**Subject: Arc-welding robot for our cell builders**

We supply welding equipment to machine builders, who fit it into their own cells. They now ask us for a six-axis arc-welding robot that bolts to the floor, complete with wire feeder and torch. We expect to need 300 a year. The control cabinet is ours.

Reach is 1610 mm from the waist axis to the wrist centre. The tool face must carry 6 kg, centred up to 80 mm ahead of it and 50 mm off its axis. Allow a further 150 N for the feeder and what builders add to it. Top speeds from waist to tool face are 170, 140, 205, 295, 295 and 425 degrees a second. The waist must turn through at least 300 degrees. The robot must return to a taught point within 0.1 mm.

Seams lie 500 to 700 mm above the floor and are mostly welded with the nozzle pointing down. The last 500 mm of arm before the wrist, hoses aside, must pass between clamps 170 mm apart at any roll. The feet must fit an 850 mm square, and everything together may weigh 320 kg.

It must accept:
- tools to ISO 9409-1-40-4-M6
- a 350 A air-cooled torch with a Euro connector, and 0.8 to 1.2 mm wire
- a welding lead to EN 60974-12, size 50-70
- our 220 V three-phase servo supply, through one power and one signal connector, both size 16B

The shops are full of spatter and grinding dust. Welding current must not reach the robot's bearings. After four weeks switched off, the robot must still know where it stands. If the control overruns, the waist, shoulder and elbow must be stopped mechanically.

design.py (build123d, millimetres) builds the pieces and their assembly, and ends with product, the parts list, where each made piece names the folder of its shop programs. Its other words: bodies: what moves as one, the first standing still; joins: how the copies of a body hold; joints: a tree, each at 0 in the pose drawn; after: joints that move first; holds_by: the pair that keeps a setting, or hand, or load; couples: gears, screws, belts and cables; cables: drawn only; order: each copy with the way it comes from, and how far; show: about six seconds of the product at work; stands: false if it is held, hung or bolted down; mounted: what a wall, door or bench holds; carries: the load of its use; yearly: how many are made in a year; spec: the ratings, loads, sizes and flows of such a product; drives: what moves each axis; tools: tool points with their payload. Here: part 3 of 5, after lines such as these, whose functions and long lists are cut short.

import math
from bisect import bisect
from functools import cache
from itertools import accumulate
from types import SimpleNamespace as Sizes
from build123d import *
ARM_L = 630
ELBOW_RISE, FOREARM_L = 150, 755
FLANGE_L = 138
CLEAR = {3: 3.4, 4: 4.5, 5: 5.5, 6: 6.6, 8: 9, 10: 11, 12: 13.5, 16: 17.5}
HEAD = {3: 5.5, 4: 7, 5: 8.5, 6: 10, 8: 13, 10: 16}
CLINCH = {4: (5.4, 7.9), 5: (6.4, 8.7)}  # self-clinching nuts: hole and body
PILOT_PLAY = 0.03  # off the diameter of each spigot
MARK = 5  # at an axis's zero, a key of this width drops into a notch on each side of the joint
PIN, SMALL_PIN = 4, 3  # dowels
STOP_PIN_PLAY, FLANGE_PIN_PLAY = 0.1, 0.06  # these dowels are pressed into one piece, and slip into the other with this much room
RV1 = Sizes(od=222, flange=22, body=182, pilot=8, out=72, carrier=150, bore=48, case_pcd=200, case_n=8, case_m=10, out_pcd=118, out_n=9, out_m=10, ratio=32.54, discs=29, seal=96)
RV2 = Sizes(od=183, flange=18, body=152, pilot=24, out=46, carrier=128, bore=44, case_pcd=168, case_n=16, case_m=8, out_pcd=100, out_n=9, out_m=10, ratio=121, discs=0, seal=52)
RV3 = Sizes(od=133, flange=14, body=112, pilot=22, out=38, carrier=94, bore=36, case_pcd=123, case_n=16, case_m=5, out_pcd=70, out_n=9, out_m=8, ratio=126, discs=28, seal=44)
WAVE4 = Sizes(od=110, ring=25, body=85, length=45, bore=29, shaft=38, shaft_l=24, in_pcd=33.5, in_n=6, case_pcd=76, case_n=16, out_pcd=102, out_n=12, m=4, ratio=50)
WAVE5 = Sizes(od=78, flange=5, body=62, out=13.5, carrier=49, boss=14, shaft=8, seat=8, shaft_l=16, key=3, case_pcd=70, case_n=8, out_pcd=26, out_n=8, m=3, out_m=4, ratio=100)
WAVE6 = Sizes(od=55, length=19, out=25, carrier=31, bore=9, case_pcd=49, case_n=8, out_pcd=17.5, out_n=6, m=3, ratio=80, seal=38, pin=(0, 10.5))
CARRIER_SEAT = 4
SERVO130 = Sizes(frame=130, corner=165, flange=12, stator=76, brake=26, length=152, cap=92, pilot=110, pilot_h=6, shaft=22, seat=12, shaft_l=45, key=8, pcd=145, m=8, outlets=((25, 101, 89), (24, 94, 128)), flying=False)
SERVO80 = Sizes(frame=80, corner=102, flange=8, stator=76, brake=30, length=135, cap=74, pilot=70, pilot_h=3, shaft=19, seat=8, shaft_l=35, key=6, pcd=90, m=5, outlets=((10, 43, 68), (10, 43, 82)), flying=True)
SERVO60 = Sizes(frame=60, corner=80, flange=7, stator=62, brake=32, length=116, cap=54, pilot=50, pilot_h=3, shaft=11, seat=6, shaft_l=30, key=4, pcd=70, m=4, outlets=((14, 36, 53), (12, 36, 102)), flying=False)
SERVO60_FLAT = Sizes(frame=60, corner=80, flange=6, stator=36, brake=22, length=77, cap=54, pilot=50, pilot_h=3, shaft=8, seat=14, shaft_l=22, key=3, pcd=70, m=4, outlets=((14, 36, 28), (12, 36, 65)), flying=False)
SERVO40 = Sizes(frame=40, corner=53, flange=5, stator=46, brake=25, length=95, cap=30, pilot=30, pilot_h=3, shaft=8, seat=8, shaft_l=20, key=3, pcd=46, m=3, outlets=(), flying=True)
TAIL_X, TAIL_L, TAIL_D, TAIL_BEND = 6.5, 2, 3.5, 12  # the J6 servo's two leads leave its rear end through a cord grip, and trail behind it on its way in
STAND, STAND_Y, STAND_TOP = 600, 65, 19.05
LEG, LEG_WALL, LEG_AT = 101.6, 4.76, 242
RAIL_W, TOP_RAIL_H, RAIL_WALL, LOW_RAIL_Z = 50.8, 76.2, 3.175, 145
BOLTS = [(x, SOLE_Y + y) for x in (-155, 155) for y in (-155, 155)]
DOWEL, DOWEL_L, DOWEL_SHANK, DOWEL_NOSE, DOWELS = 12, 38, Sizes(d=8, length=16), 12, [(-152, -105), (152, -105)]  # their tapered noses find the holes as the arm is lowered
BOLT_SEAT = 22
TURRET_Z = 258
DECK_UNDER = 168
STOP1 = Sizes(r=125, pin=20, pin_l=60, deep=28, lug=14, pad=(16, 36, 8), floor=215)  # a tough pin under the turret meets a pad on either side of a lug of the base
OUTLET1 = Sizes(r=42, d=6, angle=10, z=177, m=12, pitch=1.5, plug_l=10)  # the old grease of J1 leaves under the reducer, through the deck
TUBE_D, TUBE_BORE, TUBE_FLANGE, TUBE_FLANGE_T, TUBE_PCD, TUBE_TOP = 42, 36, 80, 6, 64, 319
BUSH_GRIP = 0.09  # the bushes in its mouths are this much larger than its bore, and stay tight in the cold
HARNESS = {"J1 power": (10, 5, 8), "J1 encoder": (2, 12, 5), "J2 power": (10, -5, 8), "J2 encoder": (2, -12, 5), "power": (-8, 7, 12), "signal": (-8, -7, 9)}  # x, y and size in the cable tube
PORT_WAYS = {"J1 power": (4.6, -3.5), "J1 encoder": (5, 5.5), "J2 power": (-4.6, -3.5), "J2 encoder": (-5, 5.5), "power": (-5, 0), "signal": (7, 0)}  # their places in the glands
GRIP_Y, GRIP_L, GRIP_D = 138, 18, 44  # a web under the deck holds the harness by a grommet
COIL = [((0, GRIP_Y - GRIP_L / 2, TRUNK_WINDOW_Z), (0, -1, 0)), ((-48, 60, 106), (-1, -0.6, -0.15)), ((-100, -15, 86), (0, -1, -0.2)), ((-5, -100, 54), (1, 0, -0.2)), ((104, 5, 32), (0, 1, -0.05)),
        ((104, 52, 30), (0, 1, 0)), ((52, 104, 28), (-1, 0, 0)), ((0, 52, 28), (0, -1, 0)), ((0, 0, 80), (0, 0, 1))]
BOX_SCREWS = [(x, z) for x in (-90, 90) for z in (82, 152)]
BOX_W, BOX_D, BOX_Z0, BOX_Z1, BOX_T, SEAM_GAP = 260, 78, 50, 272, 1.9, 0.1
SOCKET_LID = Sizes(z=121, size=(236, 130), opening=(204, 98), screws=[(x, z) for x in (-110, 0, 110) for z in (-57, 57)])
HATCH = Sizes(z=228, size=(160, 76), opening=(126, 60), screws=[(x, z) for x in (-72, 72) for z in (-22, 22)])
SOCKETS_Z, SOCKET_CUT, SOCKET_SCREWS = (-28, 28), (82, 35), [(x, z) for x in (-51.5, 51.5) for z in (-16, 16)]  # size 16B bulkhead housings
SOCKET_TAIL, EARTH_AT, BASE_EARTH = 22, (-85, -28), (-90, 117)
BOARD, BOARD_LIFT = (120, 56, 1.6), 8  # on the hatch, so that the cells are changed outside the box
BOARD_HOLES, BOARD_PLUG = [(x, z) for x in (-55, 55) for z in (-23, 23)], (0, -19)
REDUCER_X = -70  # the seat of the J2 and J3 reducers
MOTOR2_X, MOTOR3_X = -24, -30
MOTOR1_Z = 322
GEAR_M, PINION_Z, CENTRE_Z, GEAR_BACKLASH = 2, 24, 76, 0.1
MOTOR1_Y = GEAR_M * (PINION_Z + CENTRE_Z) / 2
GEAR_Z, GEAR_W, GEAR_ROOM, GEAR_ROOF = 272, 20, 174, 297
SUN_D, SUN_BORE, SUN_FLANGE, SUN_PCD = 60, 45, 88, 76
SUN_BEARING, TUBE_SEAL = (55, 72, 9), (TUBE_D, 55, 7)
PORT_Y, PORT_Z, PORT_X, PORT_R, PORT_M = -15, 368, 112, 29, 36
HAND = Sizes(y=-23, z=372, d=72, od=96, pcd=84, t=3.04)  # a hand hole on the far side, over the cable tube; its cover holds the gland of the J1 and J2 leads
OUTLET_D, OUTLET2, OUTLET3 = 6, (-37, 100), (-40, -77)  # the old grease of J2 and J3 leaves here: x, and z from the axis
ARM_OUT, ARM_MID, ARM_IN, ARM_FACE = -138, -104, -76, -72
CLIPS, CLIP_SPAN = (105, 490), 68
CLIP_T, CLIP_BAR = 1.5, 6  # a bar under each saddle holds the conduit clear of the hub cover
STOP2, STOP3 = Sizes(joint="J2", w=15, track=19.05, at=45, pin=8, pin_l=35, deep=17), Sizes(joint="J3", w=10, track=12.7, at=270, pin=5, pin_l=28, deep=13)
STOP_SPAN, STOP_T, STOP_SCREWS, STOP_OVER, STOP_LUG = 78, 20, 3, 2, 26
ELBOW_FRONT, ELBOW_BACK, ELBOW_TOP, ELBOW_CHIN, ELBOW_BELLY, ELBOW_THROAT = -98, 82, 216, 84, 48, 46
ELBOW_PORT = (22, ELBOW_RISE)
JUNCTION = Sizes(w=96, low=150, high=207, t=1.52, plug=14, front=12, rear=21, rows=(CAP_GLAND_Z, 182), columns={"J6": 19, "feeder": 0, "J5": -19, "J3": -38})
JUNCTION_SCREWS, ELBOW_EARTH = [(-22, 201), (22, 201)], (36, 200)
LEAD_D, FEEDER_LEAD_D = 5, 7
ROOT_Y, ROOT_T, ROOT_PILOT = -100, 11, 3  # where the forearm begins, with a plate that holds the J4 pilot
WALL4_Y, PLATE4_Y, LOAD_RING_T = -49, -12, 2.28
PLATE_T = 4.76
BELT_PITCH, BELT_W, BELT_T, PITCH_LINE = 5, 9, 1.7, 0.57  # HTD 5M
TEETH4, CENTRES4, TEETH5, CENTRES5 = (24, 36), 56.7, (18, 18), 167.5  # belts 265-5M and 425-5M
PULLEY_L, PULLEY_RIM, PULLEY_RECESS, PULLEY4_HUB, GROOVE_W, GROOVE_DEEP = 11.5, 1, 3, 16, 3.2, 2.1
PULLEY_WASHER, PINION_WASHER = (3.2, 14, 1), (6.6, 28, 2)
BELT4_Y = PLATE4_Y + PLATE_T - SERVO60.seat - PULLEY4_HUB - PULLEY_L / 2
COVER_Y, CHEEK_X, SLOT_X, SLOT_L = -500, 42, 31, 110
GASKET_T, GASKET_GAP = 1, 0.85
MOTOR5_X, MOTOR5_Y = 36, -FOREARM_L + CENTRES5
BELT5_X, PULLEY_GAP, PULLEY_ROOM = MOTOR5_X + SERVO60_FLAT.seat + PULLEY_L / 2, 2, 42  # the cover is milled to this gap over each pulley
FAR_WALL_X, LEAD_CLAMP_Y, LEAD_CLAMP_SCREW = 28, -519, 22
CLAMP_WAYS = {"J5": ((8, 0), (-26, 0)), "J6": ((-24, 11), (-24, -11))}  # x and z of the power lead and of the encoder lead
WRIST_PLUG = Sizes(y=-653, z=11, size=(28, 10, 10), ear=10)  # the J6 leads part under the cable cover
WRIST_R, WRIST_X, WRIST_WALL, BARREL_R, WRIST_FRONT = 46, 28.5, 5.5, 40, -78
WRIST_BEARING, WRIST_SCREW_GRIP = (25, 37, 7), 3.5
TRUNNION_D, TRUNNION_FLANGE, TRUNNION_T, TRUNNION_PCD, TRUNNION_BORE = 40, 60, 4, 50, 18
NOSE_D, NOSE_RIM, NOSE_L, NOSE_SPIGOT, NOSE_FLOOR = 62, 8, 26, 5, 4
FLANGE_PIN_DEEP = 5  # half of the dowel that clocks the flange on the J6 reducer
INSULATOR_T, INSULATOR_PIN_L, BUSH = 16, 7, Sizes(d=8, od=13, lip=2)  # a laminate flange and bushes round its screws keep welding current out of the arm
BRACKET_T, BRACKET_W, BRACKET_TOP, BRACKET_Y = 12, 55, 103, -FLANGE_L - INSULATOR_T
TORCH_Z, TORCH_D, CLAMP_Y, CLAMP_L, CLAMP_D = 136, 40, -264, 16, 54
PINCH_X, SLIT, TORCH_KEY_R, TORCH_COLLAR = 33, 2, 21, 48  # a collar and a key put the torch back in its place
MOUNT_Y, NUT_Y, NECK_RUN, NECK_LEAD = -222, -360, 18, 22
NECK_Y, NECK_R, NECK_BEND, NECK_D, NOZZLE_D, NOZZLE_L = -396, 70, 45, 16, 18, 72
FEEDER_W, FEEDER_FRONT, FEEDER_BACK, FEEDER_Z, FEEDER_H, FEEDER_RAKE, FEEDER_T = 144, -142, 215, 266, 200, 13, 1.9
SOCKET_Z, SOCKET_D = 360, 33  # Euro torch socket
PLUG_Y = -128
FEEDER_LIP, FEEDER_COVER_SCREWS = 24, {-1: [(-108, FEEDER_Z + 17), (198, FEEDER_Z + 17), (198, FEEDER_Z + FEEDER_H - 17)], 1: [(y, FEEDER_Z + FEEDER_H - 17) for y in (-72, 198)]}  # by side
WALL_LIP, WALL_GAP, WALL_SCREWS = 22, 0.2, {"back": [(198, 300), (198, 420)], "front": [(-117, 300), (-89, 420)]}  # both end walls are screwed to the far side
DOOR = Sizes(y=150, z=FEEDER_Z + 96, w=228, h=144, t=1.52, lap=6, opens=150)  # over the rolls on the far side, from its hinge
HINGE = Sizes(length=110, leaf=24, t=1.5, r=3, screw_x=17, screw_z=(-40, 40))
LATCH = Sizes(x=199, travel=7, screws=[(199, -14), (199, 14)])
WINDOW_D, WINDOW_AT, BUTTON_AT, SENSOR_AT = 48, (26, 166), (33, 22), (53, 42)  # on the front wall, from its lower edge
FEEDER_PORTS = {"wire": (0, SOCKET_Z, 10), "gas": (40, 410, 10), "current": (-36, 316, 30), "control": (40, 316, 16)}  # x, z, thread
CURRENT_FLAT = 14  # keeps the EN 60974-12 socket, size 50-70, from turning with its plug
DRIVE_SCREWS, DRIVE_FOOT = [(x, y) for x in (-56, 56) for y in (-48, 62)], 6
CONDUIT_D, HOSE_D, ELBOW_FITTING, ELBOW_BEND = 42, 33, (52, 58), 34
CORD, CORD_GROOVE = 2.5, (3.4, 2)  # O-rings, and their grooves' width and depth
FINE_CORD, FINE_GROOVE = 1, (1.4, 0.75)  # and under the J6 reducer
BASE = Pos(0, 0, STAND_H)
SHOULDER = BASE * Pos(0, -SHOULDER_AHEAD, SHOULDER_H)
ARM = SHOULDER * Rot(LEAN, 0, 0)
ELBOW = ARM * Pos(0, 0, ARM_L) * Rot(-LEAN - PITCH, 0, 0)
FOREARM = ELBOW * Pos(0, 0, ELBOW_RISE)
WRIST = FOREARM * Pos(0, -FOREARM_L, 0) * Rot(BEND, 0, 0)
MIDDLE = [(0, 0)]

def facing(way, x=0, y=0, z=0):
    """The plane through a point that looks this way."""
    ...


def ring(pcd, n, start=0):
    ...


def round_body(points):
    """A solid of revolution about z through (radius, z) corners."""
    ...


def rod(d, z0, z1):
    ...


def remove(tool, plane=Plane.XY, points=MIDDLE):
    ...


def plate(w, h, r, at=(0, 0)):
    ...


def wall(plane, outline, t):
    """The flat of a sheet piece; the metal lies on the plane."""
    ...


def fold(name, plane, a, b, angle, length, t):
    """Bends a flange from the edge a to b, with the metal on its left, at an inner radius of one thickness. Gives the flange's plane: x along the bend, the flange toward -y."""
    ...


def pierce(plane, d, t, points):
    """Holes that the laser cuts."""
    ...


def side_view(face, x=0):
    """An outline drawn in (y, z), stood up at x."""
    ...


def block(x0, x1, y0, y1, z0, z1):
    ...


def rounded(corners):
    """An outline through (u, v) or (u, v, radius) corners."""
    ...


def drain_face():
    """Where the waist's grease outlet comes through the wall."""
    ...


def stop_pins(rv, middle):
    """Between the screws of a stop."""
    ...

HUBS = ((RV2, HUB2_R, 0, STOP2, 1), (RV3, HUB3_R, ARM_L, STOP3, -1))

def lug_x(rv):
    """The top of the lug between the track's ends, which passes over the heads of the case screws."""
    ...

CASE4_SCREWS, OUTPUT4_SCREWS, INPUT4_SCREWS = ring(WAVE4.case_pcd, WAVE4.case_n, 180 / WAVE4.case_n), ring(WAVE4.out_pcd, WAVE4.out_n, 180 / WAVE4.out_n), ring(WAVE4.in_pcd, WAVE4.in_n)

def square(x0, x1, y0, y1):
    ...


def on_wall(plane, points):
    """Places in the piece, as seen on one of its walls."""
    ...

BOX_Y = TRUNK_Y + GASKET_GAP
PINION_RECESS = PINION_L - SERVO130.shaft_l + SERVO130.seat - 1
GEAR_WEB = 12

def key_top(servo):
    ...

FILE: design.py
def feeder_case():
    """Floor, far side, back and raked front in one; gives the case, and the plane of its front wall."""
    t, w, wide = FEEDER_T, FEEDER_W / 2 - 3 * FEEDER_T, FEEDER_W / 2 - FEEDER_T - 0.3
    y0, y1, high, gap = FEEDER_FRONT + 2 * t, FEEDER_BACK - 2 * t, FEEDER_H - 4 * t, 0.5
    flat, rake = facing("+Z", z=FEEDER_Z), math.radians(FEEDER_RAKE)
    with BuildPart() as case:
        wall(flat, square(-w, w, y0, y1), t)
        pierce(flat, CLEAR[5], t, DRIVE_SCREWS)
        near = fold("lip", flat, (-w, y1 - gap), (-w, y0 + 8), 90, FEEDER_LIP, t)
        far = fold("far side", flat, (w, y0 + gap), (w, y1 - gap), 90, high, t)
        remove(Solid.extrude(rounded([(0, 0), (0, -high), (high * math.tan(rake), -high)]), (0, 0, t)), far)
        tuck, edge, slant = w - t - WALL_GAP, w - gap, round(high / math.cos(rake))
        back = fold("back", flat, (tuck, y1), (-w, y1), 90, high, t)
        front = fold("front", flat, (-edge, y0), (tuck, y0), 90 + FEEDER_RAKE, slant, t)
        extrude(front * square(edge - wide, 0, -slant, -2 * t), t, dir=front.z_dir)  # it widens above its bend, to close the corner
        near_return = fold("return", back, (tuck + w, -high), (tuck + w, -FEEDER_LIP - 4), 90, WALL_LIP, t)
        far_returns = fold("return", back, (0, -12), (0, -168), 90, WALL_LIP, t), fold("return", front, (tuck + edge, -168), (tuck + edge, -16), 90, WALL_LIP, t)
        for side, points in ((near, FEEDER_COVER_SCREWS[-1][:2]), (near_return, FEEDER_COVER_SCREWS[-1][2:]), (far, FEEDER_COVER_SCREWS[1]), *zip(far_returns, WALL_SCREWS.values())):
            pierce(side, CLINCH[4][0], t, on_wall(side, [(0, y, z) for y, z in points]))
        pierce(far, CLEAR[4], t, on_wall(far, [(0, y, z) for points in WALL_SCREWS.values() for y, z in points]))
        remove(Solid.extrude(plate(DOOR.w - 2 * DOOR.lap, DOOR.h - 2 * DOOR.lap, 6), (0, 0, t)), far, on_wall(far, [(0, DOOR.y - DOOR.w / 2, DOOR.z)]))
        pierce(far, CLINCH[4][0], t, on_wall(far, [(0, DOOR.y + HINGE.screw_x, DOOR.z + z) for z in HINGE.screw_z]))
        for name, (x, z, m) in FEEDER_PORTS.items():
            hole = rod(m + 0.3, -1, t + 1)
            remove(hole - block(-m, m, CURRENT_FLAT + 0.15, m, -1, t + 1) if name == "current" else hole, back, on_wall(back, [(x, 0, z)]))
        pierce(front, SOCKET_D + 9, t, [(edge, -(SOCKET_Z - front.origin.Z) / math.cos(rake))])
        pierce(front, WINDOW_D - 6, t, [(edge + WINDOW_AT[0], -WINDOW_AT[1])])
        pierce(front, 10.3, t, [(edge + u, -up) for u, up in (BUTTON_AT, SENSOR_AT)])
    return case.part, Plane(front.from_local_coords(Vector(edge, 0)), front.x_dir, -front.z_dir)


def make_feeder_case():
    return feeder_case()[0]


def make_feeder_cover():
    """Roof and near side; a lip laps over the case's far side."""
    t, w, deep = FEEDER_T, FEEDER_W / 2 - 2 * FEEDER_T, FEEDER_H - 2 * FEEDER_T
    reach = deep * math.tan(math.radians(FEEDER_RAKE))
    y0, flat = FEEDER_FRONT + reach - 1, facing("-Z", z=FEEDER_Z + FEEDER_H)
    with BuildPart() as cover:
        wall(flat, square(-w, w, -FEEDER_BACK, -y0), t)
        lip = fold("lip", flat, (w, -FEEDER_BACK), (w, -y0), 90, FEEDER_LIP, t)
        side = fold("side", flat, (-w, -y0), (-w, -FEEDER_BACK), 90, deep, t)
        extrude(side * rounded([(0, 0), (0, -deep), (-reach, -deep, 3)]), t, dir=side.z_dir)
        for flange, points in ((lip, FEEDER_COVER_SCREWS[1]), (side, FEEDER_COVER_SCREWS[-1])):
            pierce(flange, CLEAR[4], t, on_wall(flange, [(0, y, z) for y, z in points]))
    return cover.part


def make_feeder_door():
    """x runs from the hinge to the latch."""
    with BuildPart() as door:
        wall(Plane.XY, plate(DOOR.w - 1, DOOR.h, 8, (DOOR.w / 2 + 0.5, 0)), DOOR.t)
        pierce(Plane.XY, CLINCH[4][0], DOOR.t, [(HINGE.screw_x, z) for z in HINGE.screw_z])
        pierce(Plane.XY, CLEAR[4], DOOR.t, LATCH.screws)
        remove(Solid.extrude(plate(LATCH.travel + 7, 13, 1, (LATCH.x - LATCH.travel / 2, 0)), (0, 0, DOOR.t)))
    return door.part


# ================================================================ Bought units
def solid_of(points):
    with BuildPart() as piece:
        add(round_body(points))
    return piece.part


def hexagon(af, z0, z1):
    with BuildSketch(Plane.XY.offset(z0)) as outline:
        RegularPolygon(af / 2, 6, major_radius=False)
    return Solid.extrude(outline.sketch.face(), (0, 0, z1 - z0))


def shank(m, length):
    return [(0, -length), (0.38 * m if m < 6 else m / 2 - 0.6, -length), (m / 2, min(0.12 * m, 0.6) - length), (m / 2, 0)]


@cache
def cap_screw(m, length):
    """ISO 4762."""
    r = HEAD[m] / 2
    with BuildPart() as screw:
        add(round_body([*shank(m, length), (r, 0), (r, 0.9 * m), (r - 0.1 * m, m), (0, m)]))
        remove(hexagon({3: 2.5, 4: 3, 5: 4, 6: 5, 8: 6, 10: 8}[m], 0.45 * m, m))
    return screw.part


@cache
def button_screw(m, length):
    """ISO 7380."""
    with BuildPart() as screw:
        add(round_body([*shank(m, length), (0.95 * m, 0), (0.95 * m, 0.08 * m), (0.86 * m, 0.22 * m), (0.39 * m, 0.55 * m), (0, 0.55 * m)]))
        remove(hexagon(0.62 * m, 0.2 * m, m))
    return screw.part


@cache
def set_screw(m, length):
    """The DIN 906 grease plug."""
    with BuildPart() as screw:
        add(round_body([*shank(m, length), (0, 0)]))
        remove(hexagon(m / 2, -0.45 * length, 0))
    return screw.part


def hex_bolt(m, length):
    with BuildPart() as bolt:
        add([round_body([*shank(m, length), (0, 0)]), hexagon(1.5 * m, 0, 0.625 * m)])
    return bolt.part


def nut(m, af, high):
    with BuildPart() as piece:
        add(hexagon(af, 0, high))
        remove(rod(m, 0, high))
    return piece.part


def clinch_nut(m):
    hole, od = CLINCH[m]
    return solid_of([(m / 2, -0.9), (hole / 2, -0.9), (hole / 2, 0), (od / 2, 0), (od / 2, 2), (m / 2, 2)])


def collar(d, od, high):
    return solid_of([(d / 2, 0), (od / 2, 0), (od / 2, high), (d / 2, high)])


def dowel(d, length):
    """ISO 2338."""
    return solid_of([(0, 0), (0.4 * d, 0), (d / 2, 0.1 * d), (d / 2, length - 0.1 * d), (0.4 * d, length), (0, length)])


def locating_pin():
    """After DIN 6321: its shank is pressed into the stand up to the shoulder, and its head is free in the base."""
    tight, free, seat = (DOWEL_SHANK.d + 0.02) / 2, (DOWEL - 0.02) / 2, DOWEL_SHANK.length
    return solid_of([(0, 0), (tight - 0.5, 0), (tight, 1), (tight, seat), (free, seat), (free, DOWEL_L - DOWEL_NOSE), (DOWEL / 6, DOWEL_L), (0, DOWEL_L)])


def screw_bush():
    """Its lip lies on z = 0."""
    return solid_of([(3.1, 0.5 - BRACKET_T), (BUSH.d / 2, 0.5 - BRACKET_T), (BUSH.d / 2, 0), (BUSH.od / 2, 0), (BUSH.od / 2, BUSH.lip), (3.1, BUSH.lip)])


def bearing(d, od, wide):
    """The inner ring with the row of balls as one band, and the outer ring with its raceway."""
    r, balls, a, b = d / 2 + 0.16 * (od - d), 0.2 * (od - d), 0.25 * wide, 0.75 * wide
    inner = solid_of([(d / 2, 0), (r, 0), (r, a), (r + balls, a), (r + balls, b), (r, b), (r, wide), (d / 2, wide)])
    r, a, b = r + 0.03, a - 0.03, b + 0.03
    return inner, solid_of([(r, 0), (od / 2, 0), (od / 2, wide), (r, wide), (r, b), (r + balls, b), (r + balls, a), (r, a)])


def o_ring(d, cord=CORD):
    with BuildPart() as piece:
        Torus((d + cord) / 2, cord / 2)
    return piece.part


def lip_seal(d, od, wide):
    return solid_of([(d / 2 - 0.2, 1), (d / 2 + 1.5, 0), (d / 2 + 2.5, 0), (d / 2 + 2.5, wide - 2), (od / 2 - 1.5, wide - 2), (od / 2 - 1.5, 0), (od / 2, 0), (od / 2, wide), (d / 2 + 0.5, wide)])


def cable_bush():
    """Its lip lies in the trunnion's mouth, and its barb springs out behind the far end."""
    r, lip, end = TRUNNION_BORE / 2 - 0.05, TRUNNION_T - 5, SLOT_X - CHEEK_X - 1 - WRIST_BEARING[2]
    return solid_of([(r - 1.3, end - 1.8), (r - 0.4, end - 1.8), (r + 0.8, end - 0.4), (r + 0.8, end), (r, end), (r, lip), (r + 1.5, lip + 1.5), (r + 1.5, lip + 2.5), (r - 0.3, lip + 2.5), (r - 1.3, lip + 1)])


def tube_bush():
    """Keeps the harness off the cable tube's mouth, at z = 0."""
    r, tight = TUBE_BORE / 2, (TUBE_BORE + BUSH_GRIP) / 2
    return solid_of([(r - 0.6, -14), (r - 0.2, -14), (tight, -13), (tight, 0), (r + 2.2, 0), (r + 2.2, 3), (r + 1.2, 3.5), (r - 0.3, 2), (r - 0.9, -1), (r - 0.9, -13)])


def lead_clamp():
    """Grips the wrist's leads, so that J4 twists them along the forearm and not at their plugs."""
    with BuildPart() as clamp:
        extrude(plate(12, LEAD_CLAMP_SCREW + 12, 2, (0, LEAD_CLAMP_SCREW / 2)), 4)
        extrude(plate(12, 12, 2), FAR_WALL_X + 18)
        extrude(plate(12, 32, 2).moved(Pos(0, 0, FAR_WALL_X + 18)), 13)
        pierce(Plane.XY, CLEAR[4], 4, [(0, LEAD_CLAMP_SCREW)])
        remove(rod(LEAD_D - 0.3, -7, 7), facing("+X"), [(z, FAR_WALL_X - x) for ways in CLAMP_WAYS.values() for x, z in ways])
    return clamp.part


def wrist_plug():
    """A latched plug in its socket, along x, with an ear for one screw."""
    (length, w, h), ear = WRIST_PLUG.size, WRIST_PLUG.ear
    with BuildPart() as pair:
        add([block(-length / 2, 0, -w / 2, w / 2, 0, h), block(0, length / 2, 0.5 - w / 2, w / 2 - 0.5, 0.5, h - 0.5), block(-4, 9, -2, 2, h - 0.5, h + 1.5)])
        extrude(plate(8, ear + 4, 2, (0, ear / 2 + 2)), 2)
        pierce(Plane.XY, CLEAR[3], 2, [(0, ear)])
    return pair.part


def junction_plug():
    """The socket snaps into the plate, which lies on z = 0; the plug and its latch stand behind it."""
    j, r = JUNCTION, JUNCTION.plug / 2
    with BuildPart() as pair:
        add([block(-r, r, -r, r, -j.front, j.t), block(-r - 1, r + 1, -r - 1, r + 1, j.t, j.t + 1.5), block(-r, r, -5, 5, j.t, j.t + 10), block(0.5 - r, r - 0.5, -4.5, 4.5, j.t, j.rear), block(-2, 2, 4.5, r, j.t + 6, j.rear - 2)])
        for side in (-1, 1):
            add(Solid.extrude(side_view(rounded([(side * r, 0), (side * (r + 0.6), 0), (side * r, -4)]), -r), (2 * r, 0, 0)))
            remove(block(-r, r, side * (r - 1.5) - 0.5, side * (r - 1.5) + 0.5, 2 - j.front, j.t))
    return pair.part


def pulley_d(teeth):
    return round(teeth * BELT_PITCH / math.pi - 2 * PITCH_LINE, 2)


def pulley_wheel(teeth):
    """HTD 5M, with two rims; z = 0 is the middle of the belt. The tips of its teeth are drawn sharp"""
    od, w = pulley_d(teeth), PULLEY_L / 2
    with BuildPart() as wheel:
        add([rod(od, -w, w), rod(round(od + 4), -w, PULLEY_RIM - w), rod(round(od + 4), w - PULLEY_RIM, w)])
        with BuildSketch() as grooves:
            with PolarLocations(od / 2 - GROOVE_DEEP + GROOVE_W / 2 + 1, teeth):
                SlotCenterToCenter(2, GROOVE_W)
        extrude(grooves.sketch, w - PULLEY_RIM, both=True, mode=Mode.SUBTRACT)
    return wheel.part


def keyed_pulley(teeth, s, hub=0):
    """A screw in the shaft's end draws it against the shoulder."""
    w = PULLEY_L / 2
    with BuildPart() as wheel:
        add([pulley_wheel(teeth), rod(2 * s.shaft, -w - hub, 0)])
        remove(keyed_bore(s, -w - hub, w))
        remove(rod(PULLEY_WASHER[1] + 1, w - PULLEY_RECESS, w))
    return wheel.part


def hollow_pulley():
    """It sits over the end of the J4 input shaft, and is screwed to it."""
    w = PULLEY_L / 2
    with BuildPart() as wheel:
        add(pulley_wheel(TEETH4[1]))
        remove(rod(WAVE4.bore, -w, w) + rod(WAVE4.shaft, -w, INPUT4_END - BELT4_Y))
        pierce(Plane.XY, CLEAR[3], w, INPUT4_SCREWS)
    return wheel.part


def servo_block(s, z0, z1):
    """A length of a servo's body: square, with its corners hollowed for the screws."""
    with BuildSketch(Plane.XY.offset(z0)) as outline:
        Rectangle(s.frame, s.frame)
        Circle(s.corner / 2, mode=Mode.INTERSECT)
        if z1 < 0:
            with PolarLocations(s.pcd / 2 + s.frame / 4, 4, 45):
                SlotCenterToCenter(s.frame / 2, HEAD[s.m] + 2, mode=Mode.SUBTRACT)
    return Solid.extrude(outline.sketch.face(), (0, 0, z1 - z0))


def outlet_at(s, k):
    """Where the power lead (0) or the encoder lead (1) meets a servo."""
    _, out, back = s.outlets[k]
    return (0, -out, -back)


def plug(d, at, length):
    """A keyed round socket that looks toward -y."""
    return (rod(d, -length, 0) - rod(0.6 * d, -2, 0) + block(-0.06 * d, 0.06 * d, 0.2 * d, 0.35 * d, -2, 0)).moved(facing("-Y", *at).location)


def outlets(s, z0, z1):
    """The sockets, or the grommets of flying leads, on this length of a servo."""
    for k, (d, out, back) in enumerate(s.outlets):
        at, length = outlet_at(s, k), out - s.cap / 2 + 4
        if z0 < -back < z1:
            add(rod(d, -length, 0).moved(facing("-Y", *at).location) if s.flying else plug(d, at, length))


def shaft_end(s):
    """From its shoulder on: keyed, and tapped in its end."""
    r, m = s.shaft / 2 - 0.01, end_screw(s)
    add([round_body([(0, s.seat), (r, s.seat), (r, s.shaft_l - 0.5), (r - 0.5, s.shaft_l), (0, s.shaft_l)]), block(r - 1, key_top(s), 0.01 - s.key / 2, s.key / 2 - 0.01, s.seat + 1, s.shaft_l - 0.5)])
    remove(rod(m, s.shaft_l - 2.2 * m, s.shaft_l))


@cache
def servo(name):
    """Stator with its housing, rotor with its shaft, holding brake, and encoder under its cap."""
    s = SERVOS[name]
    shaft, journal, pack, rear, end = s.shaft / 2 - 0.01, s.shaft / 2 + 1.5, 0.26 * s.frame, -s.stator - s.brake, -s.length
    with BuildPart() as stator:
        add([servo_block(s, -s.flange, 0), servo_block(s, -s.stator, -s.flange), rod(s.pilot - PILOT_PLAY, 0, s.pilot_h)])
        remove(round_body([(0, -s.stator), (pack + 0.5, -s.stator), (pack + 0.5, -s.flange - 3), (journal + 0.03, -s.flange - 3), (journal + 0.03, s.pilot_h), (0, s.pilot_h)]))
        remove(rod(CLEAR[s.m], -s.flange, 0), points=ring(s.pcd, 4, 45))
        outlets(s, -s.stator, 0)
    with BuildPart() as rotor:
        add(round_body([(0, end + 6), (0.2 * s.cap, end + 6), (0.2 * s.cap, end + 7), (shaft / 2, end + 7), (shaft / 2, rear), (shaft, rear), (shaft, 2 - s.stator), (pack, 2 - s.stator), (pack, -s.flange - 5), (journal, -s.flange - 5), (journal, s.seat), (0, s.seat)]))
        shaft_end(s)
    with BuildPart() as brake:
        add(servo_block(s, rear, -s.stator))
        remove(rod(2 * shaft + 0.06, rear, -s.stator))
        outlets(s, rear, -s.stator)
    with BuildPart() as encoder:
        add(rod(s.cap, end, rear))
        fillet(encoder.edges().sort_by(Axis.Z)[0], s.cap / 8)
        remove(rod(0.7 * s.cap, end + 4, rear))
        outlets(s, end, rear)
        if not s.outlets:
            extrude(plate(TAIL_D + 3, 2 * TAIL_D + 4, 3, (TAIL_X, 0)).moved(Pos(0, 0, end)), -TAIL_L)
    return stator.part, rotor.part, brake.part, encoder.part


def end_screw(s):
    return 6 if s.shaft > 12 else 3


SERVOS = {"130": SERVO130, "80": SERVO80, "60": SERVO60, "60 flat": SERVO60_FLAT, "40": SERVO40}


def seal_groove_z(rv):
    return -4 if rv is RV1 else -rv.pilot / 2


def case_ring_d(rv):
    return rv.body - 2 * CORD_GROOVE[1]


def grease_ways(rv, z0, z1):
    """The waist reducer's three crank bores, down which its grease runs to the outlet."""
    if rv is RV1:
        remove(rod(12, z0, z1), points=ring(2 * OUTLET1.r - 2, 3, -OUTLET1.angle))


def rv_case(rv, stop=None):
    """Where the case is the output, the pack of cycloid discs is drawn with it; their lobes and pins are left out."""
    body_r, bore_r, top, (wide, deep) = (rv.body - PILOT_PLAY) / 2, rv.carrier / 2 + 0.03, rv.out - CARRIER_SEAT - 3, CORD_GROOVE
    z, rear, hub = seal_groove_z(rv), -rv.pilot, SUN_D / 2 + 0.05 if rv is RV1 else rv.bore / 2
    discs = [(bore_r, rear + rv.discs), (hub, rear + rv.discs), (hub, rear + 3), (bore_r, rear + 3)] if rv.discs else []
    with BuildPart() as case:
        add(round_body([*discs, (bore_r, rear), (body_r - 1, rear), (body_r, rear + 1), (body_r, z - wide / 2), (rv.body / 2 - deep, z - wide / 2), (rv.body / 2 - deep, z + wide / 2), (body_r, z + wide / 2),
                        (body_r, 0), (rv.od / 2, 0), (rv.od / 2, rv.flange), (body_r, rv.flange), (body_r, top), (bore_r, top)]))
        remove(rod(CLEAR[rv.case_m], 0, rv.flange), points=ring(rv.case_pcd, rv.case_n, 22.5 if rv is RV1 else 0))
        grease_ways(rv, rear, top)
        if stop:
            remove(rod(stop.pin, 0, rv.flange), points=stop_pins(rv, stop.at))
    return case.part


def rv_carrier(rv):
    r, bore_r, groove, (wide, deep) = (rv.carrier - PILOT_PLAY) / 2, rv.bore / 2, rv.seal / 2, CORD_GROOVE
    rear = max(rv.discs + 0.1, 3) - rv.pilot
    with BuildPart() as carrier:
        add(round_body([(bore_r, rear), (r, rear), (r, rv.out - 1), (r - 1, rv.out), (groove + wide, rv.out), (groove + wide, rv.out - deep), (groove, rv.out - deep), (groove, rv.out), (bore_r, rv.out)]))
        remove(rod(rv.out_m, rv.out - 21, rv.out), points=ring(rv.out_pcd, rv.out_n, 90))
        remove(rod(rv.seal - 3, rv.out - 2, rv.out))
        grease_ways(rv, rear, rv.out)
    return carrier.part


def shaft_tip(s, motor_x):
    return REDUCER_X - motor_x + s.shaft_l


def keyed_bore(s, z0, z1):
    return rod(s.shaft, z0, z1) + block(0, key_top(s) + 0.3, -s.key / 2, s.key / 2, z0, z1)


def rv_input(rv, s, motor_x):
    """The input gear that comes with the reducer, bored for the servo."""
    tip, r = shaft_tip(s, motor_x), rv.bore / 2 - 1
    start = tip - s.shaft_l + s.seat + 1
    with BuildPart() as gear:
        add(round_body([(3.3, start), (r, start), (r, tip + 4), (10, tip + 4), (10, tip + 20), (3.3, tip + 20)]))
        remove(keyed_bore(s, start, tip))
    return gear.part


def rv_sun():
    """The hollow input of the waist reducer, from the centre gear's seat."""
    r, journal, shoulder = (SUN_D - PILOT_PLAY) / 2, SUN_BEARING[0] / 2, GEAR_ROOF - GEAR_Z
    with BuildPart() as sun:
        add(round_body([(SUN_BORE / 2, -34), (r, -34), (r, -8), (SUN_FLANGE / 2, -8), (SUN_FLANGE / 2, 0), (r, 0), (r, shoulder), (journal, shoulder), (journal, shoulder + SUN_BEARING[2]), (SUN_BORE / 2, shoulder + SUN_BEARING[2])]))
        remove(rod(5, -8, 0), points=ring(SUN_PCD, 6))
    return sun.part


CASE4_Y = ROOT_Y - ROOT_PILOT + WAVE4.length
INPUT4_END = CASE4_Y + WAVE4.shaft_l


def wave4():
    w = WAVE4
    r, bore_r, ring_z = (w.body - PILOT_PLAY) / 2, w.shaft / 2 + 0.03, w.length - w.ring
    with BuildPart() as case:
        add(round_body([(bore_r, 0), (r - 0.5, 0), (r, 0.5), (r, ring_z + 15), (31, ring_z + 15), (31, 10), (bore_r, 10)]))
        remove(rod(w.m, 0, 14), points=CASE4_SCREWS)
    with BuildPart() as output:
        od = (w.od - PILOT_PLAY) / 2
        add(round_body([(r + 0.05, ring_z), (od, ring_z), (od, w.length - 0.5), (od - 0.5, w.length), (bore_r, w.length), (bore_r, w.length - 8), (r + 0.05, w.length - 8)]))
        remove(rod(CLEAR[w.m], ring_z, w.length), points=OUTPUT4_SCREWS)
    with BuildPart() as shaft:
        d = w.shaft / 2 - 0.01
        add(round_body([(w.bore / 2, -w.shaft_l), (d, -w.shaft_l), (d, 12), (30.5, 12), (30.5, 24), (d, 24), (d, w.length - 1), (w.bore / 2, w.length - 1)]))
        remove(rod(3, -w.shaft_l, 8 - w.shaft_l), points=INPUT4_SCREWS)
    return case.part, output.part, shaft.part

def wave5():
    """The input is drawn the other way up, with z along its shaft."""
    w = WAVE5
    r, out, d = (w.body - PILOT_PLAY) / 2, w.carrier / 2, w.shaft / 2 + 1.5
    with BuildPart() as case:
        add(round_body([(d + 0.03, -7), (20, -7), (20, -w.flange), (w.od / 2, -w.flange), (w.od / 2, 0), (r, 0), (r, 10.5), (r - 0.5, 11), (out + 0.03, 11), (out + 0.03, 4), (21.5, 4), (21.5, -2), (d + 0.03, -2)]))
        remove(rod(CLEAR[w.m], -w.flange, 0), points=ring(w.case_pcd, w.case_n, 22.5))
    with BuildPart() as output:
        boss = (w.boss - PILOT_PLAY) / 2
        add(round_body([(0, 4.5), (out, 4.5), (out, w.out), (boss, w.out), (boss, w.out + 3), (boss - 0.5, w.out + 3.5), (0, w.out + 3.5)]))
        remove(rod(w.out_m, w.out - 8, w.out), points=ring(w.out_pcd, w.out_n))
    with BuildPart() as shaft:
        add(round_body([(0, -4), (21, -4), (21, 1.5), (d, 1.5), (d, w.seat), (0, w.seat)]))
        shaft_end(w)
    return case.part, output.part, shaft.part


WAVE6_TIP = SERVO40.shaft_l - NOSE_SPIGOT - NOSE_FLOOR


def wave6():
    w = WAVE6
    r, out, seal, (wide, deep) = (w.od - PILOT_PLAY) / 2, w.carrier / 2, w.seal / 2 - 0.1, FINE_GROOVE
    with BuildPart() as case:
        add(round_body([(18, 0), (seal, 0), (seal, deep), (seal + wide, deep), (seal + wide, 0), (r - 0.5, 0), (r, 0.5), (r, w.length), (21, w.length), (21, w.out - 2), (out + 0.03, w.out - 2), (out + 0.03, 14), (18, 14)]))
        remove(rod(CLEAR[w.m], 0, w.length), points=ring(w.case_pcd, w.case_n, 22.5))
    with BuildPart() as output:
        add(round_body([(w.bore / 2, 13.3), (out, 13.3), (out, w.out), (w.bore / 2, w.out)]))
        remove(rod(w.m, w.out - 6, w.out), points=ring(w.out_pcd, w.out_n))
        remove(rod(SMALL_PIN + FLANGE_PIN_PLAY, w.out - FLANGE_PIN_DEEP - 1, w.out), points=[w.pin])
    with BuildPart() as generator:
        add(round_body([(1.7, 0.5), (17.5, 0.5), (17.5, 7), (8, 7), (8, WAVE6_TIP + 2), (1.7, WAVE6_TIP + 2)]))
        remove(keyed_bore(SERVO40, 0, WAVE6_TIP))
    return case.part, output.part, generator.part


def belt(teeth, centres):
    """Round two pulleys, the first at the origin and the second along +x; its teeth are left out."""
    def loop(grow):
        r0, r1 = (pulley_d(z) / 2 + grow for z in teeth)
        s = (r0 - r1) / centres
        c = math.sqrt(1 - s * s)
        with BuildSketch() as outline:
            with BuildLine():
                ThreePointArc((r0 * s, r0 * c), (-r0, 0), (r0 * s, -r0 * c))
                ThreePointArc((centres + r1 * s, r1 * c), (centres + r1, 0), (centres + r1 * s, -r1 * c))
                for side in (1, -1):
                    Line((r0 * s, side * r0 * c), (centres + r1 * s, side * r1 * c))
            make_face()
        return outline.face()
    with BuildPart() as band:
        extrude((loop(BELT_T) - loop(0)).face(), BELT_W / 2, both=True)
    return band.part


def ways_of(*names):
    """The holes of a gland's insert, a little smaller than the leads that they grip."""
    return [(*PORT_WAYS[name], HARNESS[name][2] - 0.3) for name in names]


def conduit_fitting():
    with BuildPart() as fitting:
        add([rod(PORT_M, -12, 0), hexagon(48, 0, 9), round_body([(0, 9), (26, 9), (26, 40), (24, 44), (0, 44)])])
        remove(round_body([(0, 0), (14, 0), (14, 20), (CONDUIT_D / 2 + 0.3, 20), (CONDUIT_D / 2 + 0.3, 44), (0, 44)]))
        for x, y, d in ways_of("power", "signal"):
            remove(rod(d, -12, 0), points=[(x, y)])
    return fitting.part


def conduit_elbow():
    """A quarter-turn fitting; its mouth looks along +x."""
    with BuildPart() as fitting:
        with BuildLine():
            start = Line((0, 0, -12), (0, 0, ELBOW_FITTING[1] - ELBOW_BEND))
            TangentArc(start @ 1, (ELBOW_BEND, 0, ELBOW_FITTING[1]), tangent=(0, 0, 1))
        with BuildSketch(Plane.XY.offset(-12)):
            Circle(PORT_M / 2)
            Circle(14, mode=Mode.SUBTRACT)
        sweep()
        add(hexagon(48, 0, 9) - rod(PORT_M - 1, 0, 9))
        add(round_body([(14, ELBOW_BEND), (26, ELBOW_BEND), (26, ELBOW_FITTING[0]), (CONDUIT_D / 2 + 0.3, ELBOW_FITTING[0]), (CONDUIT_D / 2 + 0.3, ELBOW_BEND + 3), (14, ELBOW_BEND + 3)]).moved(facing("+X", z=ELBOW_FITTING[1]).location))
    return fitting.part


def gland(m, af, high, holes):
    with BuildPart() as piece:
        add([rod(m, -8 - m / 9 * (m > 20), 0), hexagon(af, 0, 4), round_body([(0, 4), (af / 2, 4), (af / 2, high - 5), (0.4 * af, high), (0, high)])])
        for x, y, d in holes:
            remove(rod(d, -20, high), points=[(x, y)])
    return piece.part


def conduit_clip():
    r, t = CONDUIT_D / 2 + 0.2, CLIP_T
    with BuildPart() as clip:
        with BuildSketch(Plane.XZ.shift_origin((0, 0, CLIP_BAR))):
            with Locations((0, r)):
                Circle(r + t)
            Rectangle(2 * (r + t), r, align=(Align.CENTER, Align.MIN))
            Rectangle(CLIP_SPAN + 12, t, align=(Align.CENTER, Align.MIN))
            with Locations((0, r)):
                Circle(r, mode=Mode.SUBTRACT)
                Rectangle(2 * r, 2 * r, align=(Align.CENTER, Align.MAX), mode=Mode.SUBTRACT)
            Rectangle(CLIP_SPAN + 12, CLIP_BAR, align=(Align.CENTER, Align.MAX))
        extrude(amount=8, both=True)
        pierce(Plane.XY, CLEAR[5], CLIP_BAR + t, [(-CLIP_SPAN / 2, 0), (CLIP_SPAN / 2, 0)])
    return clip.part


def harness_socket():
    with BuildPart() as housing:
        extrude(plate(113, 43, 4), 4)
        extrude(plate(93, 43, 5), 28)
        extrude(plate(SOCKET_CUT[0] - 4, SOCKET_CUT[1] - 1, 2), -SOCKET_TAIL)
        remove(Solid.extrude(plate(80, 33, 3).moved(Pos(0, 0, 16)), (0, 0, 12)))
        add(block(34, 41, 10, 17, 16, 26))  # key
        pierce(Plane.XY, CLEAR[4], 4, SOCKET_SCREWS)
    return housing.part


def harness_grommet():
    """Grips the leads before their free turn, so that J1 doesn't twist them at their terminals."""
    r, w = GRIP_D / 2 + 0.5, GRIP_L / 2
    with BuildPart() as grommet:
        add(round_body([(0, -w), (r, -w), (r, w - 2), (r - 1.5, w), (0, w)]))
        for x, y, d in HARNESS.values():
            remove(rod(d - 0.3, -w, w), points=[(x, y)])
    return grommet.part


WIRE_LINE, WIRE_D, CURRENT_STUD = SOCKET_Z - FEEDER_Z - FEEDER_T, 1.2, (-15, 78, 40)


def feed_drive():
    """Geared motor, two pairs of rolls between three wire guides, pressure arm, current stud and torch socket, on an insulating foot."""
    line, nip = WIRE_LINE, 15 + WIRE_D / 2 - 0.1
    with BuildPart() as drive:
        add([Solid.extrude(plate(128, 128, 6, (0, 7)), (0, 0, DRIVE_FOOT)), block(-22, -8, -56, 66, 0, line + 44), block(-62, -22, -26, 38, DRIVE_FOOT, 60), rod(52, 60, 180).moved(Pos(-38, 6, 0))])
        add([block(-8, 8, y0, y1, line - 8, line + 8) for y0, y1 in ((-56, -40), (-4, 14), (50, 66))])
        add([rod(d, z0, z1).moved(facing("-Y", z=line).location) for d, z0, z1 in ((38, 50, -PLUG_Y - 2), (SOCKET_D, -PLUG_Y - 2, 12 - PLUG_Y), (10, -90, -60))])
        remove(rod(2, -90, 12 - PLUG_Y), facing("-Y", z=line))
        add([rod(30, 0, 15).moved(facing("+X", -8, y, line + z).location) for y in (-22, 32) for z in (-nip, nip)])
        add([block(-8, 7, -46, 56, line + 33, line + 43), rod(14, line + 43, line + 74).moved(Pos(0, 48, 0)), rod(12, -12, 0).moved(facing("+Y", *CURRENT_STUD).location)])
        pierce(Plane.XY, CLEAR[5], DRIVE_FOOT, DRIVE_SCREWS)
    return drive.part


def current_socket():
    """EN 60974-12, size 50-70: a 13 mm bore in an insulating bush with a flat."""
    m = FEEDER_PORTS["current"][2]
    with BuildPart() as socket:
        add(round_body([(0, -42), (8, -42), (8, -26), (m / 2, -26), (m / 2, 0), (20, 0), (20, 7), (18, 9), (6.5, 9), (6.5, -20), (0, -20)]))
        remove(block(-m, m, -m, -CURRENT_FLAT, -26, 0))
    return socket.part


HINGE_Z = DOOR.t + HINGE.r


def hinge_leaves():
    """The cranked leaf on the case, with the pin, and the leaf on the door; the knuckles lie along y."""
    h, end, middle = HINGE, HINGE.length / 2, HINGE.length / 6
    knuckle = lambda d, y0, y1: rod(d, y0, y1).moved(facing("+Y", z=HINGE_Z).location)
    with BuildPart() as fixed:
        add([block(-h.leaf, 0, -end, end, 0, DOOR.t + h.t), knuckle(2 * h.r, -end, end)])
        remove(block(-h.r - 2, h.r, -middle - 0.1, middle + 0.1, 0, 2 * HINGE_Z))
        add(knuckle(h.r, -end, end))
        pierce(Plane.XY, CLEAR[4], DOOR.t + h.t, [(-h.screw_x, z) for z in h.screw_z])
    with BuildPart() as moving:
        add([block(h.r + 0.5, h.leaf, -end, end, DOOR.t, DOOR.t + h.t), block(0, h.leaf, -middle, middle, DOOR.t, DOOR.t + h.t), knuckle(2 * h.r, -middle, middle)])
        remove(knuckle(h.r + 0.1, -end, end))
        pierce(Plane.XY.offset(DOOR.t), CLEAR[4], h.t, [(h.screw_x, z) for z in h.screw_z])
    return fixed.part, moving.part


def slide_latch():
    """The housing behind the door, and the sprung bolt with its knob, which catches behind the case's side."""
    x, reach, under = LATCH.x, DOOR.w - DOOR.lap + LATCH.travel - 2, -FEEDER_T - 0.1
    with BuildPart() as case:
        extrude(plate(38, 38, 3, (x, 0)), -9)
        remove(block(x - 10 - LATCH.travel, reach, -6.1, 6.1, under - 4.1, under + 0.1) + block(x - 3 - LATCH.travel, x + 3, -6.1, 6.1, under, 0))
        remove(rod(4, -9, 0), points=LATCH.screws)
    with BuildPart() as bolt:
        extrude(Plane.XZ * rounded([(x - 10, under), (x - 10, under - 4), (reach - 6, under - 4), (reach, under - 0.5), (reach, under)]), 6, both=True)
        add(block(x - 3, x + 3, -6, 6, under, DOOR.t + 6))
    return case.part, bolt.part


def panel_part(m, outside, inside, d):
    """Its shoulder bears on the panel at z = 0, and its thread runs through toward -z: outside and inside are (diameter, length)."""
    (od, high), (tail, long) = outside, inside
    return solid_of([(d / 2, -long), (tail / 2, -long), (tail / 2, -10), (m / 2, -10), (m / 2, 0), (od / 2, 0), (od / 2, high - 1), (od / 2 - 1, high), (d / 2, high)])


def sight_glass():
    r = WINDOW_D / 2 - 3
    return solid_of([(0, 1), (r - 1.3, 1), (r - 1.3, -6), (r - 0.4, -6), (r + 0.4, -FEEDER_T - 0.5), (r + 0.4, -FEEDER_T), (r - 0.1, -FEEDER_T), (r - 0.1, 0), (WINDOW_D / 2, 0), (WINDOW_D / 2 - 1, 3), (0, 3)])


def torch_plug():
    return solid_of([(1, 12), (SOCKET_D / 2, 12), (SOCKET_D / 2, 0), (24, 0), (26, 3), (26, 22), (20, 30), (19, 46), (1, 46)])


NECK_TURN = math.radians(NECK_BEND)
NECK_END = Vector(0, -NECK_R * (1 - math.cos(NECK_TURN)), NECK_RUN - NECK_Y + NECK_R * math.sin(NECK_TURN))
NOZZLE_AT = Pos(NECK_END) * Rot(NECK_BEND, 0, 0) * Pos(0, 0, NECK_LEAD)


def torch():
    """Hose boot, collision mount, neck nut, swan neck, gas nozzle and contact tip; z runs along the torch from the wrist centre."""
    r, a, b, c = (TORCH_D - PILOT_PLAY) / 2, -MOUNT_Y, -NUT_Y, -NECK_Y
    boot = solid_of([(1, a - 60), (HOSE_D / 2 + 0.5, a - 60), (r - 0.5, a - 10), (r - 0.5, a), (1, a)])
    seat, wide = -CLAMP_Y + CLAMP_L / 2, TORCH_COLLAR / 2
    with BuildPart() as mount:
        add(round_body([(1, a), (r, a), (r, a + 8), (r - 1.5, a + 8), (r - 1.5, a + 12), (r, a + 12), (r, seat), (wide, seat), (wide, seat + 5), (16, seat + 8), (16, a + 84), (r, a + 88),
                        (r, a + 100), (r - 1.5, a + 100), (r - 1.5, a + 105), (r, a + 105), (r, a + 116), (17, a + 120), (17, b), (1, b)]))
        extrude(plate(MARK - PILOT_PLAY, 8, 2.4, (0, 1.7 - TORCH_KEY_R)).moved(Pos(0, 0, seat)), 0.5 - MARK)
    with BuildPart() as neck_nut:
        add([round_body([(0, b), (14, b), (14, b + 4), (15, b + 5), (15, c - 12), (11, c - 4), (11, c), (0, c)]), hexagon(30.4, b + 10, c - 14)])
        remove(rod(2, b, c))
    with BuildPart() as neck:
        with BuildLine():
            start = Line((0, 0, c), (0, 0, c + NECK_RUN))
            TangentArc(start @ 1, NECK_END, tangent=(0, 0, 1))
            Line(NECK_END, NOZZLE_AT.position)
        with BuildSketch(Plane.XY.offset(c)):
            Circle(NECK_D / 2)
            Circle(2, mode=Mode.SUBTRACT)
        sweep()
    n = NOZZLE_D / 2
    nozzle = solid_of([(3, 0), (n, 0), (n, NOZZLE_L - 22), (n - 2.5, NOZZLE_L), (n - 3.5, NOZZLE_L), (n - 1.5, NOZZLE_L - 22), (n - 1.5, 14), (3, 14)])
    tip = solid_of([(0.6, 0), (3, 0), (3, NOZZLE_L - 4), (2, NOZZLE_L), (0.6, NOZZLE_L)])
    return boot, mount.part, neck_nut.part, neck.part, nozzle, tip


# ================================================================ Places
def at(frame, way, x=0, y=0, z=0):
    return frame * facing(way, x, y, z).location


def spread(place, points, z=0):
    return [place * Pos(u, v, z) for u, v in points]


def spin(angle):
    return Rot(0, 0, angle)


def along(stops):
    """Frames at these places and headings of a bundle's middle. They turn with it and don't roll; the last has x to the right."""
    planes = [Plane(stops[-1][0], (1, 0, 0), stops[-1][1])]
    for place, heading in stops[-2::-1]:
        last, heading = planes[0], Vector(heading).normalized()
        turn = last.z_dir.cross(heading)
        planes.insert(0, Plane(place, last.x_dir.rotate(Axis((0, 0, 0), turn), last.z_dir.get_angle(heading)) if turn.length > 0.001 else last.x_dir, heading))
    return [plane.location for plane in planes]


FLIP = Rot(180, 0, 0)
STAND_AT = Pos(0, STAND_Y, 0)
SIDES = [STAND_AT * spin(90 * k) for k in range(4)]
RAIL_AT = LEG_AT + LEG / 2 - 2 * LEG_WALL - RAIL_W / 2
BOX_BACK = at(BASE, "+Y", y=BOX_Y + BOX_D)
SOCKET_PLATE_AT, HATCH_AT = (BOX_BACK * Pos(0, lid.z, GASKET_GAP) for lid in (SOCKET_LID, HATCH))
SOCKETS_AT = SOCKET_PLATE_AT * Pos(0, 0, BOX_T)
BASE_EARTH_AT = at(BASE, "+Y", y=BOX_Y + BOX_T) * Pos(*BASE_EARTH)
BOARD_AT = HATCH_AT * Pos(0, 0, BOX_T - BOARD_LIFT) * Rot(0, 180, 0)
COIL_AT = [BASE * place for place in along(COIL)]
DRAIN_AT = BASE * drain_face().location
RV1_AT, RV2_AT, RV3_AT = at(BASE, "-Z", z=TURRET_Z), at(SHOULDER, "-X", REDUCER_X), at(ELBOW, "-X", REDUCER_X)
CARRIER2, CARRIER3 = at(ARM, "-X", REDUCER_X), at(ARM, "-X", REDUCER_X, 0, ARM_L)
STOP2_AT, STOP3_AT = (place * Pos(0, 0, rv.flange) * spin(stop.at - 90) for place, rv, stop in ((RV2_AT, RV2, STOP2), (RV3_AT, RV3, STOP3)))
BUFFERS_AT = {stop.joint: [at(ARM, "+X", lug_x(rv) - STOP_T / 2, 0, z) * spin(-90 * way) * side * Pos(0, 0, -STOP_T / 2) for side in (Pos(), FLIP)] for rv, _, z, stop, way in HUBS}
BUFFERS_AT["J1"] = [at(BASE, way, side * STOP1.lug / 2, STOP1.r - 3, STOP1.floor + 2 + STOP1.pad[1] / 2) for way, side in (("+X", 1), ("-X", -1))]
OUTLET2_AT, OUTLET3_AT = at(SHOULDER, "+Z", OUTLET2[0], 0, OUTLET2[1]), at(ELBOW, "-Z", OUTLET3[0], 0, OUTLET3[1])
GEAR_AT = BASE * Pos(0, 0, GEAR_Z)
PINION_AT = BASE * Pos(0, MOTOR1_Y, GEAR_Z - 1) * spin(180 / PINION_Z)
MOTOR1, MOTOR2, MOTOR3 = at(BASE, "-Z", 0, MOTOR1_Y, MOTOR1_Z), at(SHOULDER, "-X", MOTOR2_X), at(ELBOW, "-X", MOTOR3_X) * spin(180)
PLATE4 = at(FOREARM, "+Y", 0, PLATE4_Y, -CENTRES4)
MOTOR4 = at(FOREARM, "-Y", 0, PLATE4_Y + PLATE_T, -CENTRES4) * spin(180)
WAVE4_AT, ROOT_AT, LOAD_RING_AT = at(FOREARM, "-Y", y=CASE4_Y), at(FOREARM, "+Y", y=ROOT_Y - ROOT_T), at(FOREARM, "+Y", y=WALL4_Y)
PLATE5 = at(FOREARM, "+X", MOTOR5_X, MOTOR5_Y)
MOTOR5 = PLATE5 * spin(90)
WAVE5_AT, OUTPUT5 = at(FOREARM, "-X", CHEEK_X, -FOREARM_L), at(WRIST, "-X", CHEEK_X)
LEAD_CLAMP_AT = at(FOREARM, "-X", FAR_WALL_X, LEAD_CLAMP_Y)
TRUNNION_AT = at(FOREARM, "-X", -CHEEK_X, -FOREARM_L)
WRIST_PLUGS_AT = [at(FOREARM, "-X", -CHEEK_X, WRIST_PLUG.y) * spin(turn) * Pos(0, WRIST_PLUG.z) for turn in (0, 180)]
NOSE = at(WRIST, "-Y", y=WRIST_FRONT)
MOTOR6, WAVE6_AT = NOSE * Pos(0, 0, -NOSE_SPIGOT), NOSE * Pos(0, 0, NOSE_FLOOR)
FLANGE_AT, TOOL = WAVE6_AT * Pos(0, 0, WAVE6.out), at(WRIST, "-Y", y=-FLANGE_L)
BRACKET_AT, TORCH = at(WRIST, "-Y", y=BRACKET_Y), at(WRIST, "-Y", z=TORCH_Z)
PULLEYS = {"J4 input": at(FOREARM, "+Y", y=BELT4_Y), "J4 motor": at(FOREARM, "-Y", 0, BELT4_Y, -CENTRES4) * spin(180),
           "J5 input": at(FOREARM, "+X", BELT5_X, -FOREARM_L), "J5 motor": at(FOREARM, "+X", BELT5_X, MOTOR5_Y) * spin(90)}
PULLEY_FLOORS = [PULLEYS[name] * Pos(0, 0, PULLEY_L / 2 - PULLEY_RECESS) for name in ("J4 motor", "J5 motor", "J5 input")]
PINION_FLOOR = PINION_AT * Pos(0, 0, PINION_RECESS) * FLIP
CAP_AT = at(ELBOW, "+Y", y=ELBOW_BACK + GASKET_GAP)
JUNCTION_AT = at(ELBOW, "+Y", y=ELBOW_BACK)
ELBOW_EARTH_AT = JUNCTION_AT * Pos(*ELBOW_EARTH, JUNCTION.t)
HAND_AT = at(BASE, "+X", PORT_X + GASKET_GAP, HAND.y, HAND.z)
BELT_COVER_AT = at(FOREARM, "+X", CHEEK_X + GASKET_GAP)
CABLE_COVER_AT = at(FOREARM, "-X", -CHEEK_X - GASKET_GAP) * spin(180)
PORTS = {"left": at(BASE, "-X", -PORT_X, PORT_Y, PORT_Z) * spin(-90), "right": HAND_AT * Pos(0, 0, HAND.t), "elbow": at(ELBOW, "-X", REDUCER_X, *ELBOW_PORT)}
HUB_COVERS = [(at(ARM, "-X", ARM_OUT), RV2), (at(ARM, "-X", ARM_OUT, 0, ARM_L), RV3)]
CLIPS_AT = [at(ARM, "-X", ARM_OUT, 0, z) for z in CLIPS]
FEEDER_FLOOR = ELBOW * Pos(0, 0, FEEDER_Z + FEEDER_T)
FEEDER_BACKS = {name: at(ELBOW, "+Y", x, FEEDER_BACK, z) for name, (x, z, _) in FEEDER_PORTS.items()}
VALVE_AT = FEEDER_BACKS["gas"] * Pos(0, 0, -FEEDER_T) * Rot(180, 0, 0)
FEEDER_WALL = feeder_case()[1]
DOOR_AT = at(ELBOW, "+X", FEEDER_W / 2 - FEEDER_T, DOOR.y, DOOR.z) * spin(180)
PLUG_AT = at(ELBOW, "-Y", y=PLUG_Y, z=SOCKET_Z)


def case_holes(rv, stop):
    """Those that the stop leaves free."""
    return ring(rv.case_pcd, rv.case_n, stop.at - 360 / rv.case_n)[STOP_SCREWS:]


def both_sides(frame, x, far, near=None):
    return [at(frame, way, side * x, y, z) for way, side, points in (("+X", 1, far), ("-X", -1, near or far)) for y, z in points]


# name: standard, thread, length, places. Those of the joints are class 12.9; all but those of covers and earth leads, and the patched ones, are set with medium threadlocker.
SCREWS = {
    "Base bolt": ("ISO4017", 16, 45, spread(BASE, BOLTS, BOLT_SEAT + 3)),
    "J1 carrier screw": ("ISO4762", RV1.out_m, 35, spread(at(BASE, "-Z", z=DECK_UNDER), ring(RV1.out_pcd, RV1.out_n, 90))),
    "Cable tube screw": ("ISO4762", 5, 14, spread(at(BASE, "-Z", z=DECK_UNDER), ring(TUBE_PCD, 4, 45), TUBE_FLANGE_T)),
    "Box plate screw": ("ISO4762", 6, 16, spread(at(BASE, "+Y", y=BOX_Y), BOX_SCREWS, BOX_T)),
    "Base earth screw": ("ISO4762", 6, 16, spread(BASE_EARTH_AT, MIDDLE, 0.7)),
    "Board screw": ("ISO4762", 3, 8, spread(BOARD_AT, BOARD_HOLES, BOARD[2])),
    "Socket screw": ("ISO4762", 4, 10, spread(SOCKETS_AT, [(x, z + up) for up in SOCKETS_Z for x, z in SOCKET_SCREWS], 4)),
    "Earth screw": ("ISO4762", 6, 12, spread(SOCKETS_AT, [EARTH_AT], 0.7)),
    "Box screw": ("ISO7380", 4, 8, spread(SOCKET_PLATE_AT, SOCKET_LID.screws, BOX_T)),
    "Hatch screw": ("ISO7380", 4, 8, spread(HATCH_AT, HATCH.screws, BOX_T)),
    "J1 case screw": ("ISO4762", RV1.case_m, 40, spread(RV1_AT, ring(RV1.case_pcd, RV1.case_n, 22.5), RV1.flange)),
    "Centre gear screw": ("ISO4762", 5, 20, spread(GEAR_AT, ring(SUN_PCD, 6), GEAR_WEB)),
    "Pinion screw": ("ISO4762", 6, 12, spread(PINION_FLOOR, MIDDLE, PINION_WASHER[2])),
    "J1 motor screw": ("ISO4762", SERVO130.m, 25, spread(MOTOR1 * Rot(180, 0, 0), ring(SERVO130.pcd, 4, 45), SERVO130.flange)),
    "Hand hole screw": ("ISO4762", 4, 12, spread(HAND_AT, ring(HAND.pcd, 4, 45), HAND.t)),
